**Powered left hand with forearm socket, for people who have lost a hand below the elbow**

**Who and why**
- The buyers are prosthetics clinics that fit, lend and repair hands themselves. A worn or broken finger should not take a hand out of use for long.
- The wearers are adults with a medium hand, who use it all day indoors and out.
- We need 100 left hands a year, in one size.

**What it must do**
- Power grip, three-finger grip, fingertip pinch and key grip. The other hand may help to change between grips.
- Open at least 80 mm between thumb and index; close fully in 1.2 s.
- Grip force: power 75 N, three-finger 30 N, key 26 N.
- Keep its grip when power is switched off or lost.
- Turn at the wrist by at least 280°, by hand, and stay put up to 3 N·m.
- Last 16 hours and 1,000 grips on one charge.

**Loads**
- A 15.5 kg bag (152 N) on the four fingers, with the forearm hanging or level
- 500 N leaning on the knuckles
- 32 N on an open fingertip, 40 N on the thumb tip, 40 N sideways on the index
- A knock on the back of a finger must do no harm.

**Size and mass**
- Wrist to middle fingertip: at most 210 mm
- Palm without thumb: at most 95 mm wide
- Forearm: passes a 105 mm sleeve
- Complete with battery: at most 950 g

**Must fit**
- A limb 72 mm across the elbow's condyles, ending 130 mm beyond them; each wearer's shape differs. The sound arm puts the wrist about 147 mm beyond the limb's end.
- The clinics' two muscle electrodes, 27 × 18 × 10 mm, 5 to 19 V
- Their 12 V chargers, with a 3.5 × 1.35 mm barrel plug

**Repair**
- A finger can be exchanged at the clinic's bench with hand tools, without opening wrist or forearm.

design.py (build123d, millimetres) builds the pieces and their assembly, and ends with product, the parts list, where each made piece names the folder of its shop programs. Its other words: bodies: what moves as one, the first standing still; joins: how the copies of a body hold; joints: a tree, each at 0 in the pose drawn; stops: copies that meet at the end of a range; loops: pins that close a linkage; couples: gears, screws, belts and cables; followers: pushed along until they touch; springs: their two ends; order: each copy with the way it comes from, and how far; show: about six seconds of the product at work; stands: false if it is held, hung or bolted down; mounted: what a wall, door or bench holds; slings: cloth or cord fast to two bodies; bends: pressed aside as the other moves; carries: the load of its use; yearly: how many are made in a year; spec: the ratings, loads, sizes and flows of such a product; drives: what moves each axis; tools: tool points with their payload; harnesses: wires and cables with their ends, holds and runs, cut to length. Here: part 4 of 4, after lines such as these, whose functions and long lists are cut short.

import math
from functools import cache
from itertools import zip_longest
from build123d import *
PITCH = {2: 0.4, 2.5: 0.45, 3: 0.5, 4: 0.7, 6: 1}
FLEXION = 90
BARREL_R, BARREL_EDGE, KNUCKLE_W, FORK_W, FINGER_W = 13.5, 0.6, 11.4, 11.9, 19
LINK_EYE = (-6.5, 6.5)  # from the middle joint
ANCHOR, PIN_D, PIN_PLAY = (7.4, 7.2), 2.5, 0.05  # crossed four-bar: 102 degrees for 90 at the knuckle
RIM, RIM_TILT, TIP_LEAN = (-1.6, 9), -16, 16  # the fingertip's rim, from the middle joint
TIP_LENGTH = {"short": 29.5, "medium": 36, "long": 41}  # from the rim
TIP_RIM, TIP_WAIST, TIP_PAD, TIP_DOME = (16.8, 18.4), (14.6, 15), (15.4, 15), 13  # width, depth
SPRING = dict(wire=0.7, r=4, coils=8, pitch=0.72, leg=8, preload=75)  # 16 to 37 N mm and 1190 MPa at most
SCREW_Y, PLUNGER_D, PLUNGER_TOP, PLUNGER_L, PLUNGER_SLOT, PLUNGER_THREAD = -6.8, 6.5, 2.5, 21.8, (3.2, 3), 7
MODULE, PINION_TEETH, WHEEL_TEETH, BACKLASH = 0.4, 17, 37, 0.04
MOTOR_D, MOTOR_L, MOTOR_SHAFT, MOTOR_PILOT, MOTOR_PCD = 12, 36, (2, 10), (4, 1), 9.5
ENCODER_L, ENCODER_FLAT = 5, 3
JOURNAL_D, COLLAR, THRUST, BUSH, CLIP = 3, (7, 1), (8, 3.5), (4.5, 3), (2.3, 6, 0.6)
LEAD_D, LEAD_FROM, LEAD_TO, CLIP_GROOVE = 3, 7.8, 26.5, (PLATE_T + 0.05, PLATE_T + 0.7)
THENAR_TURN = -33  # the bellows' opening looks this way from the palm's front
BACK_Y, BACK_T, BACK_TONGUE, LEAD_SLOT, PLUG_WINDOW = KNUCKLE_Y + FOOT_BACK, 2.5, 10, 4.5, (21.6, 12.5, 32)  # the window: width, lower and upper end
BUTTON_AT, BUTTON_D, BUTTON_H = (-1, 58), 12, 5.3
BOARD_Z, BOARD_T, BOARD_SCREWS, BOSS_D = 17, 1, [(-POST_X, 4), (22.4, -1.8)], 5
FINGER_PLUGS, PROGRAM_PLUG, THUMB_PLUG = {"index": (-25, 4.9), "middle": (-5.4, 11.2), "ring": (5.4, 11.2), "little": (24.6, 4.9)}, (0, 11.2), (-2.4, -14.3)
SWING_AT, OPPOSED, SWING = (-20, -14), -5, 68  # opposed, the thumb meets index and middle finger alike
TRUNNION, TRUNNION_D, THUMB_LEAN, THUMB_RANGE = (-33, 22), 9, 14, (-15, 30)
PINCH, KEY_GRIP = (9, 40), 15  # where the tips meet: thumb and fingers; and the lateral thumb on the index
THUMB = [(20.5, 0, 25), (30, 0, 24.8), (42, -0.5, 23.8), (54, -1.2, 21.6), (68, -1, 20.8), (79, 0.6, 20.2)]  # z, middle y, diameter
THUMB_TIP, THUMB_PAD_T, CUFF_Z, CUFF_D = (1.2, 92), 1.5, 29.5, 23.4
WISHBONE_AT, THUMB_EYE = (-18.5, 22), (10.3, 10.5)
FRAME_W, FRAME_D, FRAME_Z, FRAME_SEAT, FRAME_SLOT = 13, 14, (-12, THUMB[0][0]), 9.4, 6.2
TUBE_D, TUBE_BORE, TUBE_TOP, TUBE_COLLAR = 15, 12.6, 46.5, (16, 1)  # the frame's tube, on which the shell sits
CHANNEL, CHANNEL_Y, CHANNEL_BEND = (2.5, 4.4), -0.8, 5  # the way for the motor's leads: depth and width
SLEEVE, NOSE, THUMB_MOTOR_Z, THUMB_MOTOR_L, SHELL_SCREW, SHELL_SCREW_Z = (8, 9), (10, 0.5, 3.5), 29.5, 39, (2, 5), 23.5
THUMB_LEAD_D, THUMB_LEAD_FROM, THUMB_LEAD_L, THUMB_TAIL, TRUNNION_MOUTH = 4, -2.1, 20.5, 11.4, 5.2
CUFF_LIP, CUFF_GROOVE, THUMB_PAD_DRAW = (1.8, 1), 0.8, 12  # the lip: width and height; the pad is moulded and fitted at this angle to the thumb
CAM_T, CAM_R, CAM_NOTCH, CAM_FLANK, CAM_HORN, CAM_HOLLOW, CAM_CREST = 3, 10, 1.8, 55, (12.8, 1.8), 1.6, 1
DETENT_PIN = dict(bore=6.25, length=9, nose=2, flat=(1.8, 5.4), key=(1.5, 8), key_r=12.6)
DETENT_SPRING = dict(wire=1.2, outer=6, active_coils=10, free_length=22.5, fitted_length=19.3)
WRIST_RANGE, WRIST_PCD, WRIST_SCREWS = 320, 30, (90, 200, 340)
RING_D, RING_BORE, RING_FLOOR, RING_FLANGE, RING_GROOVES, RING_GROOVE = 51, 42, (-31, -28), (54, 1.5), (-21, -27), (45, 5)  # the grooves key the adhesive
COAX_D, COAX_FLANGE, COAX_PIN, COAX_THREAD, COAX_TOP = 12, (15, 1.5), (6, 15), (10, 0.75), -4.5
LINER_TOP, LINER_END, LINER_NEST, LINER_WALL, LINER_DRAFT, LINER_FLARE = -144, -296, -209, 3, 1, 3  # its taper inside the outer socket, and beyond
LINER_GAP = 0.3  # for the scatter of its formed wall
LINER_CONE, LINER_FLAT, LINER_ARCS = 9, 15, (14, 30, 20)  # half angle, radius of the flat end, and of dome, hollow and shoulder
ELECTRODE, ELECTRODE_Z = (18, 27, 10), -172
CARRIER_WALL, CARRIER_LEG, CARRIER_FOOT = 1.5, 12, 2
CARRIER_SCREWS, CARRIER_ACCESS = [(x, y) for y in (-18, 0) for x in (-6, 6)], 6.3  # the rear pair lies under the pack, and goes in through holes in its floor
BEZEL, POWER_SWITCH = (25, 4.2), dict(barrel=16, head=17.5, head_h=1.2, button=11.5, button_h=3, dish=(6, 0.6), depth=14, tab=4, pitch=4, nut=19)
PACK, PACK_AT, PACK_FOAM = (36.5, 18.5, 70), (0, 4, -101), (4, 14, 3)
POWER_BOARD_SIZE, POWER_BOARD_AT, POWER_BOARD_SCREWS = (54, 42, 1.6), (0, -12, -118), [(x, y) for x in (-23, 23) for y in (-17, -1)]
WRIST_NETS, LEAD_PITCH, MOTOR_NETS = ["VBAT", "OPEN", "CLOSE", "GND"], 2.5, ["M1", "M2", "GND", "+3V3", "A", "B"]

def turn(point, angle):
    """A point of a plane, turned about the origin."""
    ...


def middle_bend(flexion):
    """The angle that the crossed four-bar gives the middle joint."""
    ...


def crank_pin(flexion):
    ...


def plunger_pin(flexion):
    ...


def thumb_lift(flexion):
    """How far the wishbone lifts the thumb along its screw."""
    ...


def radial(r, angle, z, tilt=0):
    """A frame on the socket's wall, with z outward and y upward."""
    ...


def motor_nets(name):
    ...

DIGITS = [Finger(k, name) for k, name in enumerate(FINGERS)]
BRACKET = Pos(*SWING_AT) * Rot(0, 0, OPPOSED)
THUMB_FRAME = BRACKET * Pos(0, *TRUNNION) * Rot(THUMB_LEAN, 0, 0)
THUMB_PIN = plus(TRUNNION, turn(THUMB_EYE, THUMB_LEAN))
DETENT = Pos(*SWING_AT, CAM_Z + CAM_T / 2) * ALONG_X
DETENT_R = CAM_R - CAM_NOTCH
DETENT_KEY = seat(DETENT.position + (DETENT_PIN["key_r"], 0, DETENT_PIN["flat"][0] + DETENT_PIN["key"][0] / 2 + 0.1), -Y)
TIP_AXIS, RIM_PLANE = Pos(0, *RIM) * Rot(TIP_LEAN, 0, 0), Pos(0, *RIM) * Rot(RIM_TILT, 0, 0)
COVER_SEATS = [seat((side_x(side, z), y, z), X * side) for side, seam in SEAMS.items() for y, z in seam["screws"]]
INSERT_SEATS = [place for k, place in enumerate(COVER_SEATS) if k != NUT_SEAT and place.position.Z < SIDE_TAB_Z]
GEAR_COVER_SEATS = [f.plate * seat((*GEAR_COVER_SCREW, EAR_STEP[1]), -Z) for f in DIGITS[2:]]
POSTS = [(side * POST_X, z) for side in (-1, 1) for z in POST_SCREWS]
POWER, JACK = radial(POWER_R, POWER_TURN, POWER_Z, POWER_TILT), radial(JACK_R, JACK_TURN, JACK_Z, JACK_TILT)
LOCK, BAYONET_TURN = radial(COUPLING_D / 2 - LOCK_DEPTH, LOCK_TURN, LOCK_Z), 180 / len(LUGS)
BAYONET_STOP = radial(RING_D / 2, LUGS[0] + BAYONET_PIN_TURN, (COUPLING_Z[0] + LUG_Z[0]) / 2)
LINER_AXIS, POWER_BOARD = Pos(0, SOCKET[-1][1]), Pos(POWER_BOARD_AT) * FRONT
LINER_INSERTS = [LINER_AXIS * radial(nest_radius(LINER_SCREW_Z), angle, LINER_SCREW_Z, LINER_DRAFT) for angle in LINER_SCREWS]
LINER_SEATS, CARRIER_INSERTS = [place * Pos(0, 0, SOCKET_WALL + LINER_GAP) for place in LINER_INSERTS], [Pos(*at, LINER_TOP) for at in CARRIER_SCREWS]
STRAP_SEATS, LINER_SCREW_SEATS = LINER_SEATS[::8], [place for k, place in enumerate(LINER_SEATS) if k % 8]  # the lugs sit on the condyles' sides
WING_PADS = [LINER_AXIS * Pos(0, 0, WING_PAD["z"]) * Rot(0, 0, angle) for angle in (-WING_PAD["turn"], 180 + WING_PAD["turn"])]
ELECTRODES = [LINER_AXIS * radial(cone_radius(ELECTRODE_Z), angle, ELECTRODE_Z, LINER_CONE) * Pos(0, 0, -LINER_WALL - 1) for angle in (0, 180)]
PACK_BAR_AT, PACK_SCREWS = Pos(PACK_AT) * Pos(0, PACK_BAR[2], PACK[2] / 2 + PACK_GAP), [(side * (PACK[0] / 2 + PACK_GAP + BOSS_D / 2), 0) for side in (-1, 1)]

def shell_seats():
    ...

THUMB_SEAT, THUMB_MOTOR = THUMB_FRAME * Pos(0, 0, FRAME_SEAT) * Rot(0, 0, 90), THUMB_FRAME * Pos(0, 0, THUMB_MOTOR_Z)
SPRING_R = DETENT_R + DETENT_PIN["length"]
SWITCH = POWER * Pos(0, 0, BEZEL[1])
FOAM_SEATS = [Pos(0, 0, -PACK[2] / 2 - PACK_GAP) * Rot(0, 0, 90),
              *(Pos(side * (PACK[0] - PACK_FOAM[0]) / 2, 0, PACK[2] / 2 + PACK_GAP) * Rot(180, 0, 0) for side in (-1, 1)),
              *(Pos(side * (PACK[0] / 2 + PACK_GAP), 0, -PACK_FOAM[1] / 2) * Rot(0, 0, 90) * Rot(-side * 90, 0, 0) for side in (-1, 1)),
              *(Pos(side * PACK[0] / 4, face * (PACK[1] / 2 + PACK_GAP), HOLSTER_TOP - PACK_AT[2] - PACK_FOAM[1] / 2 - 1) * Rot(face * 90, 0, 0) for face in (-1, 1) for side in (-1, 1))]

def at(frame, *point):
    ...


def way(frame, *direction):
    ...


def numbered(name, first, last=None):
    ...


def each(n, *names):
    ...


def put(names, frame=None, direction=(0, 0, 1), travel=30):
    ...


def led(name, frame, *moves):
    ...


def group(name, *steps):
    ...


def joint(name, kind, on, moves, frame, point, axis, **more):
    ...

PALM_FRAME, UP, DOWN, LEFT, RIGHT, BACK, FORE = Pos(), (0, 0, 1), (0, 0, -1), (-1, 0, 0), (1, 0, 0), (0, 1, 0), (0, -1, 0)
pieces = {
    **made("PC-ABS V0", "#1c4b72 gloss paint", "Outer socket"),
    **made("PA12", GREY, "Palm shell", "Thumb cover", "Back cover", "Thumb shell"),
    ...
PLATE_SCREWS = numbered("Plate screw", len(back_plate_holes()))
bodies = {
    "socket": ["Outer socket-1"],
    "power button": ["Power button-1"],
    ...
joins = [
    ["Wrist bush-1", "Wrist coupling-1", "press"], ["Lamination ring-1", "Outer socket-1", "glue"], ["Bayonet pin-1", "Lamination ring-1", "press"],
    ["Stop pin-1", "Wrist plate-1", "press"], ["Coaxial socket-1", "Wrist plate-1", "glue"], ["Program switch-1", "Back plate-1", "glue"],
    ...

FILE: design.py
joints = [
    joint("wrist", "hinge", "socket", "palm", PALM_FRAME, (0, 0, 0), UP, range=[-WRIST_RANGE / 2, WRIST_RANGE / 2], holds_by=["Friction washer-1", "Wrist coupling-1"]),
    joint("power", "slide", "socket", "power button", SWITCH, (0, 0, 0), DOWN, range=[0, 1.5]),
    joint("thumb swing", "hinge", "palm", "thumb bracket", BRACKET, (0, 0, TRUNNION[1]), DOWN, range=[0, SWING], after={"index": -DIGITS[0].flexion}, holds_by=["Detent pin-1", "Thumb cam-1"]),
    joint("detent", "slide", "palm", "detent", DETENT, (0, 0, DETENT_R + DETENT_PIN["length"] / 2), UP, range=[0, CAM_NOTCH]),
    joint("thumb", "hinge", "thumb bracket", "trunnion", THUMB_FRAME, (0, 0, 0), LEFT, range=list(THUMB_RANGE), after={"index": -DIGITS[0].flexion}),
    joint("thumb lift", "slide", "trunnion", "thumb", THUMB_FRAME, (0, 0, 0), UP, range=[thumb_lift(a) for a in THUMB_RANGE]),
    joint("wishbone", "hinge", "thumb bracket", "wishbone", BRACKET, (0, *WISHBONE_AT), LEFT),
    joint("thumb screw", "hinge", "thumb", "thumb screw", THUMB_SEAT, (0, 0, THRUST[1]), UP),
]
loops = [{"between": ["wishbone", "thumb"], "at": at(BRACKET, 0, *THUMB_PIN), "axis": way(BRACKET, *RIGHT)}]
couples = [{"follows": "thumb screw", "drive": "thumb lift", "ratio": 360 / PITCH[THUMB_LEAD_D], "between": ["Thumb lead screw-1", "Trunnion nut-1"]}]
stops = [*({"joint": "wrist", "at": side * WRIST_RANGE / 2, "between": ["Stop pin-1", "Wrist coupling-1"]} for side in (-1, 1)),
         *({"joint": "thumb swing", "at": angle, "between": ["Thumb cam-1", "Rear chassis-1"]} for angle in (0, SWING)),
         {"joint": "thumb lift", "at": thumb_lift(THUMB_RANGE[0]), "between": ["Thumb frame-1", "Trunnion nut-1"]}]
springs = [{"copy": "Detent spring-1", "from": ["detent", at(DETENT, 0, 0, SPRING_R)], "to": ["palm", at(DETENT, 0, 0, SPRING_R + DETENT_SPRING["fitted_length"])]}]

# At its 1 A limit a motor gives 4.1 mN m; on the 7.4 V pack it runs at 17,000 rpm. It bears 1.7 mN m for good.
# Screws, gears, cam and pins are greased with PTFE grease (friction 0.09 to 0.12).
# There is no brake: the screws lock themselves (lead angles 3.4 and 3.6 degrees, friction angle 5.3 or more) and hold the load with the motors off.
# Nothing moves at power-up, so a grip outlasts the switch and a dropout: the controller marks each start in its flash, stores the five counts
# there at each stop, and takes them up again. Only if the supply failed during a move is that drive homed, and only while the wearer signals OPEN:
# it breaks out at the full 1 A (a full grip lets go at 0.39 A), and once its encoder runs it creeps on at 0.25 A, a quarter of its force.
# A stall counts as the open stop only after such a free run, or if 1 A does not move the drive.
# To exchange a finger, a service command runs its screw past the open stop, and back to draw the new finger on.
# Thumb: 20:1 (80%) and M4 (32%) give 185 N on a lever of 11 to 15 mm, 13 as drawn: 2.4 N m, and a key grip of 27 N after friction.
# While the reed switch shows it lateral, the controller ends its travel 3 degrees past KEY_GRIP, short of the cover.
# Finger: 5:1, 37:17 (85%) and M3 (31%) give 148 N and 12.5 mm in 1 s: a tripod grip of 35 N and a power grip of 90 N after friction.
drives = [{"joint": "thumb", "by": ["Thumb motor-1", "Thumb motor shaft-1"], "rated": 1, "peak": 2.4, "speed": 42}]
finger_steps, drive_steps, fitting_steps = [], [], []

for f in DIGITS:
    n, name, k = f.n, f.name, f.knuckle
    c = lambda piece: f"{piece}-{n}"
    distal, tip = f"Distal segment {f.tip}-{sum(g.tip == f.tip for g in DIGITS[:n])}", f"Fingertip {f.tip if n > 1 else name}-1"
    spring, leg = f"Return spring-{n - 1}" if n > 1 else "Index spring-1", SPRING["coils"] * SPRING["pitch"] / 2
    stroke = [plunger_pin(angle)[1] - plunger_pin(f.flexion)[1] for angle in (FLEXION, 0)]
    plates, pins = (numbered(piece, 2 * n - 1, 2 * n) for piece in ("Crank plate", "Drive pin"))
    lift = [(0, 0.5, 4.2), (0, 0.8, 2.4)] if f.flexion else []  # the yoke passes the window as it lies in an open finger
    bodies["palm"] += each(n, "Knuckle block", "Knuckle bush", "Anchor pin", "Gear plate", "Bush", "Thrust bearing", "Finger motor")
    bodies |= {
        f"{name} proximal": [*each(n, "Proximal segment", "Proximal cheek", "Knuckle pivot", "Middle pivot", "Knuckle screw", "Middle screw"), *plates, spring],
        f"{name} distal": [distal, tip, *each(n, "Link screw", "Link insert")],
        f"{name} coupler": [c("Coupling link")],
        f"{name} link": [c("Drive link"), *pins],
        f"{name} plunger": each(n, "Plunger", "Plunger pin"),
        f"{name} screw": each(n, "Lead screw", "Clip", "Thrust ring", "Gear wheel", "Wheel screw"),
        f"{name} rotor": each(n, "Finger motor shaft", "Pinion", "Pinion screw"),
    }
    joins += [[c("Anchor pin"), c("Knuckle block"), "press"], [c("Knuckle bush"), c("Knuckle block"), "press"], [c("Plunger pin"), c("Plunger"), "press"], [c("Bush"), c("Gear plate"), "press"], [c("Link insert"), distal, "press"],
              [plates[0], c("Proximal segment"), "glue"], [plates[1], c("Proximal cheek"), "glue"], *([pin, c("Drive link"), "press"] for pin in pins),
              [tip, distal, "overmould"]]
    joints += [
        joint(name, "hinge", "palm", f"{name} proximal", k, (0, 0, 0), RIGHT, range=[-f.flexion, FLEXION - f.flexion], **({"after": {"thumb": THUMB_RANGE[0]}} if n < 3 else {})),
        joint(f"{name} middle joint", "hinge", f"{name} proximal", f"{name} distal", f.joint, (0, 0, 0), RIGHT, range=[-f.bend, middle_bend(FLEXION) - f.bend]),
        joint(f"{name} coupler", "hinge", "palm", f"{name} coupler", k, (0, *ANCHOR), RIGHT),
        joint(f"{name} plunger", "slide", "palm", f"{name} plunger", f.plunger, (0, 0, -PLUNGER_L / 2), UP, range=stroke),
        joint(f"{name} link", "hinge", f"{name} plunger", f"{name} link", f.plunger, (0, 0, 0), RIGHT),
        joint(f"{name} screw", "hinge", "palm", f"{name} screw", f.screw, (0, 0, THRUST[1]), UP),
        joint(f"{name} rotor", "hinge", "palm", f"{name} rotor", f.motor, (0, 0, 0), UP),
    ]
    loops += [{"between": [f"{name} coupler", f"{name} distal"], "at": at(f.distal, 0, *LINK_EYE), "axis": way(k, *RIGHT)},
              {"between": [f"{name} link", f"{name} proximal"], "at": at(k, 0, *crank_pin(f.flexion)), "axis": way(k, *RIGHT)}]  # a pin at the end of an arc slot, kept there by the return spring
    couples += [{"follows": f"{name} screw", "drive": f"{name} plunger", "ratio": -360 / PITCH[LEAD_D], "between": each(n, "Lead screw", "Plunger")},
                {"follows": f"{name} rotor", "drive": f"{name} screw", "ratio": -WHEEL_TEETH / PINION_TEETH, "between": each(n, "Pinion", "Gear wheel")}]
    springs.append({"copy": spring, "from": [f"{name} proximal", at(f.joint, -leg, SPRING["r"], -SPRING["leg"])], "to": [f"{name} distal", at(f.distal * Rot(TIP_LEAN, 0, 0), leg, SPRING["r"], SPRING["leg"])]})
    stops.append({"joint": f"{name} plunger", "at": stroke[1], "between": each(n, "Drive link", "Knuckle block")})
    drives.append({"joint": name, "by": each(n, "Finger motor", "Finger motor shaft"), "rated": 0.55, "peak": 1.3, "speed": 92})
    finger_steps += [
        group(f"{name} segment", put(c("Proximal segment")), put(plates[0], k, LEFT)),
        group(f"{name} cheek", put(c("Proximal cheek")), put(plates[1], k, RIGHT)),
        group(f"{name} yoke", put(c("Drive link")), put(pins[0], k, RIGHT), put(pins[1], k, LEFT)),
        group(f"{name} tip", put(distal), put(tip, f.distal * TIP_AXIS, UP, 45), put(c("Link insert"), k, LEFT), put(spring, f.distal * TIP_AXIS, DOWN)),
        group(f"{name} finger", put(c("Knuckle block")), put(c("Knuckle bush"), k, RIGHT), put(c("Coupling link"), k), put(c("Anchor pin"), k, RIGHT),
              led(f"@{name} yoke", k, *lift, (25, 0, 0)), put(c("Plunger"), k, DOWN), put(c("Plunger pin"), k, RIGHT),
              put(f"@{name} tip", f.proximal, (0, 1, 2)), put(c("Link screw"), k, RIGHT), put(f"@{name} segment", k, RIGHT), put(f"@{name} cheek", k, LEFT),
              put(each(n, "Knuckle pivot", "Middle pivot"), k, LEFT), put(each(n, "Knuckle screw", "Middle screw"), k, RIGHT)),
    ]
    drive_steps.append(group(f"{name} drive", put(c("Gear plate")), put(c("Bush"), k), put(each(n, "Finger motor", "Finger motor shaft"), k), put(numbered("Motor screw", 2 * n - 1, 2 * n), k, DOWN),
                             put(each(n, "Thrust bearing", "Thrust ring"), k, DOWN), put(c("Lead screw"), k, DOWN, 40), put(c("Clip"), f.screw, LEFT),
                             put(c("Pinion"), k, DOWN), put(c("Pinion screw"), k, RIGHT)))
    fitting_steps += [put(f"@{name} drive", k, DOWN, 60), put(numbered("Drive screw", 2 * n - 1, 2 * n), k, DOWN), put(c("Gear wheel"), k, DOWN), put(c("Wheel screw"), k, RIGHT),
                      put(f"@{name} finger", k, UP, 150)]  # a driver in the screw's slot draws the plunger on

order = [
    *finger_steps, *drive_steps,
    group("gear cover", put("Gear cover-1"), *(put(f"Cover insert-{n}", place) for n, place in enumerate(INSERT_SEATS, 1)), put("Cover nut-1", PALM_FRAME)),
    group("front half", put("Front chassis-1"), *fitting_steps, put("@gear cover", PALM_FRAME, DOWN), *(put(f"Gear cover screw-{n}", place) for n, place in enumerate(GEAR_COVER_SEATS, 1)),
          put("Back plate-1", PALM_FRAME, BACK), put([*PLATE_SCREWS[:-len(POSTS)], "Program switch-1"], PALM_FRAME, BACK)),
    group("thumb", put("Thumb frame-1"), put("Bush-5", THUMB_FRAME), put(each(5, "Thrust bearing", "Thrust ring"), THUMB_FRAME, DOWN), put("Thumb lead screw-1", THUMB_FRAME, DOWN, 40),
          put("Sleeve washer-1", THUMB_FRAME), put("Shaft sleeve-1", THUMB_FRAME), put("Sleeve pin-1", THUMB_FRAME, RIGHT),
          put(each(1, "Thumb motor", "Thumb motor shaft"), THUMB_FRAME), put("Sleeve screw-1", THUMB_FRAME, RIGHT),
          put("Thumb shell-1", THUMB_FRAME, UP, 60), put("Thumb pad-1", THUMB_FRAME * Rot(-THUMB_PAD_DRAW, 0, 0)), *(put(f"Shell screw-{n}", THUMB_FRAME * place) for n, place in enumerate(shell_seats(), 1))),
    group("bracket", put("Thumb bracket-1"), put("Thumb cam-1", BRACKET, DOWN), put("Cam washer-1", BRACKET), put("Cam screw-1", BRACKET), put("Magnet-1", BRACKET, BACK), put("Trunnion nut-1", BRACKET, RIGHT),
          put("Wishbone-1", BRACKET), put("Wishbone pin-1", BRACKET, RIGHT)),
    group("wrist coupling", put("Wrist coupling-1"), put("Wrist bush-1", PALM_FRAME), put("Wrist pad-1", PALM_FRAME)),
    group("rear chassis", put("Rear chassis-1"), put("Detent key-1", DETENT_KEY)),
    group("palm shell", put("Palm shell-1"), put("Palm pad-1", PALM_FRAME, FORE)),
    group("hand", put("Wrist plate-1"), put("Stop pin-1", PALM_FRAME, DOWN), put("Coaxial socket-1", PALM_FRAME), put("@wrist coupling", PALM_FRAME, DOWN),
          *(put(copy, PALM_FRAME, DOWN) for copy in each(1, "Friction washer", "Disc spring", "Ring nut")), put("Nut screw-1", PALM_FRAME, BACK),
          put("@rear chassis", PALM_FRAME), put(numbered("Wrist screw", 3), PALM_FRAME), put("@bracket", PALM_FRAME), put("Thumb bolt-1", PALM_FRAME, UP, 40),
          *(put(copy, DETENT, UP, 40) for copy in each(1, "Detent pin", "Detent spring", "Detent screw")),
          put("Main board-1", PALM_FRAME), put(numbered("Board screw", 2), PALM_FRAME),
          put("@front half", PALM_FRAME, UP, 120), led("Bolt screw-1", PALM_FRAME, (0, 0, 12), (0, -20, 0)), put(PLATE_SCREWS[-len(POSTS):], PALM_FRAME, BACK),
          led("Thumb cover-1", PALM_FRAME, (*turn((0, -15), THENAR_TURN), 0), (*turn((0, -55), OPPOSED), 0)), put("@thumb", THUMB_FRAME, UP, 40), put("Thumb pin-1", BRACKET, RIGHT),  # a driver through the nut screws the thumb in
          led("@palm shell", PALM_FRAME, (0, -27, 0), (90, 0, 0)), {"put": ["Bellows-1"], "in_place": "threaded"}, put("Back cover-1", PALM_FRAME, BACK),  # the bellows is stretched over the thumb
          *(put(f"Cover screw-{n}", place) for n, place in enumerate(COVER_SEATS, 1))),
    group("ring", put("Lamination ring-1"), put("Bayonet pin-1", BAYONET_STOP), put("Coaxial plug-1", PALM_FRAME)),
    group("pack", put("Battery pack-1"), *(put(f"Pack foam-{n}", place, DOWN) for n, place in enumerate(FOAM_SEATS, 1))),
    group("liner", put("Inner socket-1"), *(put(f"Liner insert-{n}", place) for n, place in enumerate(LINER_INSERTS + CARRIER_INSERTS, 1)),
          *(put(f"Wing pad-{n}", place, LEFT, 20) for n, place in enumerate(WING_PADS, 1)),
          put("Pack carrier-1", PALM_FRAME, UP, 50), put(numbered("Carrier screw", len(CARRIER_SCREWS)), PALM_FRAME), *(put(f"Electrode-{n}", place) for n, place in enumerate(ELECTRODES, 1)),
          put("Power board-1", POWER_BOARD), put(numbered("Power board screw", len(POWER_BOARD_SCREWS)), POWER_BOARD),
          put("@pack", PALM_FRAME, UP, 80), put("Pack bar-1", PALM_FRAME), put(numbered("Pack screw", len(PACK_SCREWS)), PALM_FRAME)),
    put("Outer socket-1"), put("Bezel-1", POWER), put(each(1, "Power switch", "Power button"), POWER), put("Switch nut-1", POWER, DOWN, 15), put("Charging jack-1", JACK), put("Jack nut-1", JACK, DOWN, 15),
    put("@ring", PALM_FRAME, UP, 60), put("@liner", PALM_FRAME, DOWN, 160), *(put(f"Liner screw-{n}", place) for n, place in enumerate(LINER_SCREW_SEATS, 1)),
    *(put(f"{piece}-{n}", place) for piece in ("Strap lug", "Strap screw") for n, place in enumerate(STRAP_SEATS, 1)),
    {**put("@hand", PALM_FRAME, UP, 35), "turn": {"at": at(PALM_FRAME, 0, 0, 0), "axis": way(PALM_FRAME, *UP), "angle": -BAYONET_TURN}}, put("Lock screw-1", LOCK),
]


# ---------------------------------------------------------------- wiring
# PACK   7.4 V from the pack, through the 5 A fuse to the switch: on feeds VBAT, off cuts all drives and joins the pack to the charger.
# ADAPTER  12 V from the jack, through a 1 A fuse and a diode, so that the jack is never live, to the power board's charger: 8.3 V, 0.67 A, with the pack's thermistor.
# VBAT   7.4 V, 5 A for the moment in which all five motors stall, 1.5 A running: through the coaxial wrist plug to the main board's five DRV8837
#        bridges (1.8 A each, limited to 1 A).
# SENSORS  8.1 V at 4 mA for both electrodes, from the power board's step-up converter, whatever VBAT does between 2.7 and 8.4 V.
# +3V3   90 mA from the main board's step-down converter: controller, radio and the five encoders. The bridges sleep until the controller wakes them.
# Finger motors and encoders: J2 to J5. Thumb motor and encoder: J6. Program switch: J7. Electrodes: OPEN and CLOSE, through the wrist.
# The reed switch on the main board senses the bracket's magnet when the thumb is lateral.

MOTOR_WIRES = [("red", 0.4), ("black", 0.4), ("green", 0.01), ("blue", 0.01), ("yellow", 0.001), ("white", 0.001)]
WRIST_WIRES = [("AWG22 silicone red", 1.5), ("AWG26 silicone white", 0.001), ("AWG26 silicone blue", 0.001), ("AWG22 silicone black", 1.5)]
LEAD_Y, TAPE_Z, PLUG_Z = BACK_Y + 1.15, 44, BOARD_Z + BOARD_T + 1.5
BY_MOTOR, BY_TUBE = (((d + CHANNEL[0]) / 2, CHANNEL_Y) for d in (TUBE_BORE, TUBE_D))
TAPE_X = {"index": -24.8, "middle": -10, "ring": 8, "little": 23.2}
CUT = {"index": (37, 32), "middle": (36, 32), "ring": (35, 32), "little": (35, 32), "thumb": (55, 68), "program": (14.3, 29),
       "hand": 55, "socket": 215, "pack": 60, "switch": 185, "jack": 195, "open": (16.5, 32), "close": (16.5, 70)}


def unit_end(copy, by, frame, point, out, row, pitch):
    return {"on": copy, "by": by, "at": at(frame, *point), "out": way(frame, *out), "row": way(frame, *row), "pitch": pitch}


def taped(copy, *point):
    return {"hold": {"by": "tape", "on": copy, "at": at(PALM_FRAME, *point), "along": way(PALM_FRAME, *UP)}}


def harness(name, after, unit, board, run, wires, holds=None, **cover):
    """From a bought unit to a board, pin to like pin; points of the run are in the palm's frame."""
    return {"name": name, "after": after, "ends": {"unit": unit, "board": board}, "holds": holds or {},
            "runs": [{"via": ["unit", *(at(PALM_FRAME, *step) if isinstance(step, tuple) else step for step in run), "board"], **cover}],
            "wires": [[net, f"unit.{pin}", f"board.{pin}", *wire] for pin, (net, wire) in enumerate(wires, 1)]}


def on_board(name, number, **more):
    return {"board": f"{name} board-1", "ref": f"J{number}", **more}


def motor_wires(name):
    return [(net, (f"AWG30 flex {colour}", amps)) for net, (colour, amps) in zip(motor_nets(name), MOTOR_WIRES)]


def motor_end(copy, frame, length):
    return unit_end(copy, "lead", frame, (0, ENCODER_FLAT, length - 1.3), BACK, RIGHT, 0.75)


def in_thumb(*point):
    return tuple((THUMB_FRAME * Pos(*point)).position)


harnesses = [
    harness("Wrist socket", "Main board-1", unit_end("Coaxial socket-1", "lead", PALM_FRAME, (0, 0, COAX_TOP), UP, BACK, LEAD_PITCH), on_board("Main", 1),
            [CUT["hand"], (-2, 0, 6), (-8, 1, 11), (-5, 1, 14)], zip(WRIST_NETS, WRIST_WIRES)),
    harness("Wrist plug", "Coaxial plug-1", unit_end("Coaxial plug-1", "lead", PALM_FRAME, (0, 0, RING_FLOOR[0] - 0.5), DOWN, RIGHT, LEAD_PITCH), on_board("Power", 1, fitted_in_place=True),
            [CUT["socket"], (0, 8, -47), (-6, 21, -64), (0, 22, -90), (12, 21, -66), (10, 4, -52), (8, -13, -68)], zip(WRIST_NETS, WRIST_WIRES), cover="braid"),
    harness("Thumb", "Thumb motor-1", motor_end("Thumb motor-1", THUMB_MOTOR * Rot(0, 0, -90), THUMB_MOTOR_L), on_board("Main", 6, after="Thumb pin-1", keyed="only this lead reaches it"),
            [CUT["thumb"][0], in_thumb(*BY_MOTOR, 61), in_thumb(*BY_MOTOR, 53), in_thumb(*BY_TUBE, TUBE_TOP), in_thumb(*BY_TUBE, CUFF_Z), "hold", CUT["thumb"][1], (-13.5, -43, 31.5), (-12, -30, 36), (-4, -19, 35)], motor_wires("thumb"),
            {"hold": {"tie": "Thumb frame-1", "at": at(THUMB_FRAME, *BY_TUBE, FRAME_Z[1] - 2.5), "along": way(THUMB_FRAME, *UP)}}),
    harness("Program switch", "Program switch-1", unit_end("Program switch-1", "lead", PALM_FRAME, (BUTTON_AT[0], BACK_Y + BACK_T + 0.8, BUTTON_AT[1] - BUTTON_D / 2), DOWN, RIGHT, 0.75), on_board("Main", 7),
            [CUT["program"][0], "hold", CUT["program"][1], (PROGRAM_PLUG[0], BACK_Y + 6.5, PLUG_Z)], [("PROGRAM", ("AWG30 flex white", 0.001)), ("GND", ("AWG30 flex black", 0.001))],
            taped("Back plate-1", BUTTON_AT[0], BACK_Y + BACK_T + 0.8, TAPE_Z - 6)),
    harness("Pack", "@pack", unit_end("Battery pack-1", "lead", Pos(PACK_AT), (8, -5, PACK[2] / 2), UP, RIGHT, 2.2), on_board("Power", 2), [CUT["pack"], (11, -8, -56), (17, -15, -66)],
            [("GND", ("AWG20 silicone black", 1.5)), ("NTC", ("AWG26 silicone white", 0.001)), ("PACK", ("AWG20 silicone red", 1.5))]),
    harness("Power switch", "Switch nut-1", unit_end("Power switch-1", "lead", SWITCH, (0, 0, -POWER_SWITCH["depth"] - POWER_SWITCH["tab"]), DOWN, RIGHT, POWER_SWITCH["pitch"]), on_board("Power", 3),
            [CUT["switch"], (-2, -11, -66), (0, -26, -86), (2, -32, -112), (-8, -32, -120), (-14, -29, -100), (-14, -24, -76)],
            [("VBAT", ("AWG22 silicone red", 1.5)), ("FUSED", ("AWG22 silicone orange", 1.5)), ("CHARGE", ("AWG22 silicone yellow", 0.7))], cover="twisted"),
    harness("Charging jack", "Jack nut-1", unit_end("Charging jack-1", "lead", JACK, (0, 0, -17), DOWN, RIGHT, 4), on_board("Power", 4),
            [CUT["jack"], (-10, -5, -52), (-18, -9, -64), (-26, 4, -92), (-29, 2, -122), (-30, -8, -110), (-27, -10, -82)], [("ADAPTER", ("AWG24 silicone red", 0.6)), ("GND", ("AWG24 silicone black", 0.6))], cover="twisted"),
]
for f in DIGITS:
    (x, y), (first, second) = FINGER_PLUGS[f.name], CUT[f.name]
    top = (f.motor * Pos(0, 0, MOTOR_L - ENCODER_L - 2)).position
    harnesses.append(harness(f"{f.name.title()} finger", "@front half", motor_end(f"Finger motor-{f.n}", f.motor, MOTOR_L), on_board("Main", f.n + 1, keyed="each lead is taped down over its own socket"),
                             [first, (top.X, LEAD_Y, top.Z), "hold", second, (x, y + 10, PLUG_Z + 5)], motor_wires(f.name), taped("Back plate-1", TAPE_X[f.name], LEAD_Y, TAPE_Z)))
for n, (name, angle) in enumerate((("open", 0), ("close", 180)), 1):
    on_leg = LINER_AXIS * radial(LINER_FLAT, angle, LINER_TOP - LINER_ARCS[0], 50) * Pos(0, 0, LINER_ARCS[0] + LINER_GAP + CARRIER_WALL + 1.6)
    harnesses.append(harness(f"Electrode {name}", "Power board-1", unit_end(f"Electrode-{n}", "lead", ELECTRODES[n - 1], (0, ELECTRODE[1] / 2, 0.8 * ELECTRODE[2]), BACK, RIGHT, 1.2),
                             on_board("Power", 4 + n, keyed="by the colour of the signal wire"), [CUT[name][0], "hold", CUT[name][1], (turn((24, 0), angle)[0], -24, -143)],
                             [("SENSORS", ("AWG26 silicone red", 0.002)), (name.upper(), WRIST_WIRES[n]), ("GND", ("AWG26 silicone black", 0.002))],
                             {"hold": {"by": "tape", "on": "Pack carrier-1", "at": at(on_leg, 0, 0, 0), "along": way(on_leg, *BACK)}}))


def grip(seconds, fingers, thumb, swing=0, wrist=0):
    return {"move": {**{f.name: fingers - f.flexion for f in DIGITS}, "thumb": thumb, "thumb swing": swing, "wrist": wrist}, "seconds": seconds}

product = {
    "name": "Left myoelectric hand on a forearm socket",
    "yearly": 100,
    "pieces": pieces, "bodies": bodies, "joins": joins, "joints": joints, "loops": loops, "couples": couples, "springs": springs, "drives": drives,
    "slings": [["Bellows-1", "palm", "thumb"]],
    "bends": [["Bellows-1", copy] for copy in each(1, "Thumb bracket", "Trunnion nut", "Wishbone")],  # they move inside the gaiter, which the thumb draws along
    "followers": [{"joint": "detent", "between": ["Detent pin-1", "Thumb cam-1"], "toward": -1}],
    "stops": stops, "order": order, "harnesses": harnesses,
    "show": [
        grip(0.8, fingers=0, thumb=THUMB_RANGE[0]),  # open
        grip(1.1, fingers=80, thumb=THUMB_RANGE[0], wrist=50),
        grip(0.4, fingers=80, thumb=3, wrist=70),  # power grip
        grip(1, fingers=DIGITS[0].flexion, thumb=-8, swing=SWING, wrist=90),
        grip(0.6, fingers=DIGITS[0].flexion, thumb=KEY_GRIP, swing=SWING, wrist=90),  # key grip
        grip(0.9, fingers=0, thumb=-8, swing=SWING, wrist=40),  # flat hand
        grip(0.7, fingers=0, thumb=PINCH[0]),
        {"move": {f.name: PINCH[1] - f.flexion for f in DIGITS[:2]}, "seconds": 0.7},  # tripod grip
        {"move": {"middle": 0}, "seconds": 0.6},  # pinch
    ],
    "stands": False, "mounted": ["Inner socket-1"],  # worn on the forearm
    "tools": [*({"on": f"Proximal segment-{f.n}", "at": at(f.proximal, 0, -6, 23), "payload_kg": 15.5 / 4} for f in DIGITS),  # the handle of a 15.5 kg bag, in the hollow of the four fingers
              {"on": "Thumb pad-1", "at": at(THUMB_FRAME, 0, THUMB[-1][1] + THUMB[-1][2] / 2, THUMB[-1][0]), "payload_kg": 2.65}],  # key grip
    "carries": [{"on": numbered("Proximal segment", 4), "newtons": 152, "way": way(PALM_FRAME, *UP)}],  # a bag hangs from the fingers, in line with the forearm
    "spec": {
        "grams": 950,
        "volts": 7.4,
        "loads": [*({"on": f"Knuckle block-{f.n}", "newtons": 500 / len(DIGITS), "way": way(PALM_FRAME, *DOWN), "at": at(f.knuckle, KNUCKLE_W / 4, 0, BARREL_R)} for f in DIGITS),  # leaning on the four knuckles with 500 N
                  {"on": "Fingertip long-1", "newtons": 32, "way": way(PALM_FRAME, *BACK), "at": at(DIGITS[1].distal * TIP_AXIS, 0, -TIP_PAD[1] / 2, TIP_LENGTH["long"] - TIP_DOME)},
                  {"on": "Thumb pad-1", "newtons": 40, "way": way(THUMB_FRAME, *FORE), "at": at(THUMB_FRAME, 0, THUMB[-1][1] + THUMB[-1][2] / 2, THUMB[-1][0])}],
    },
}
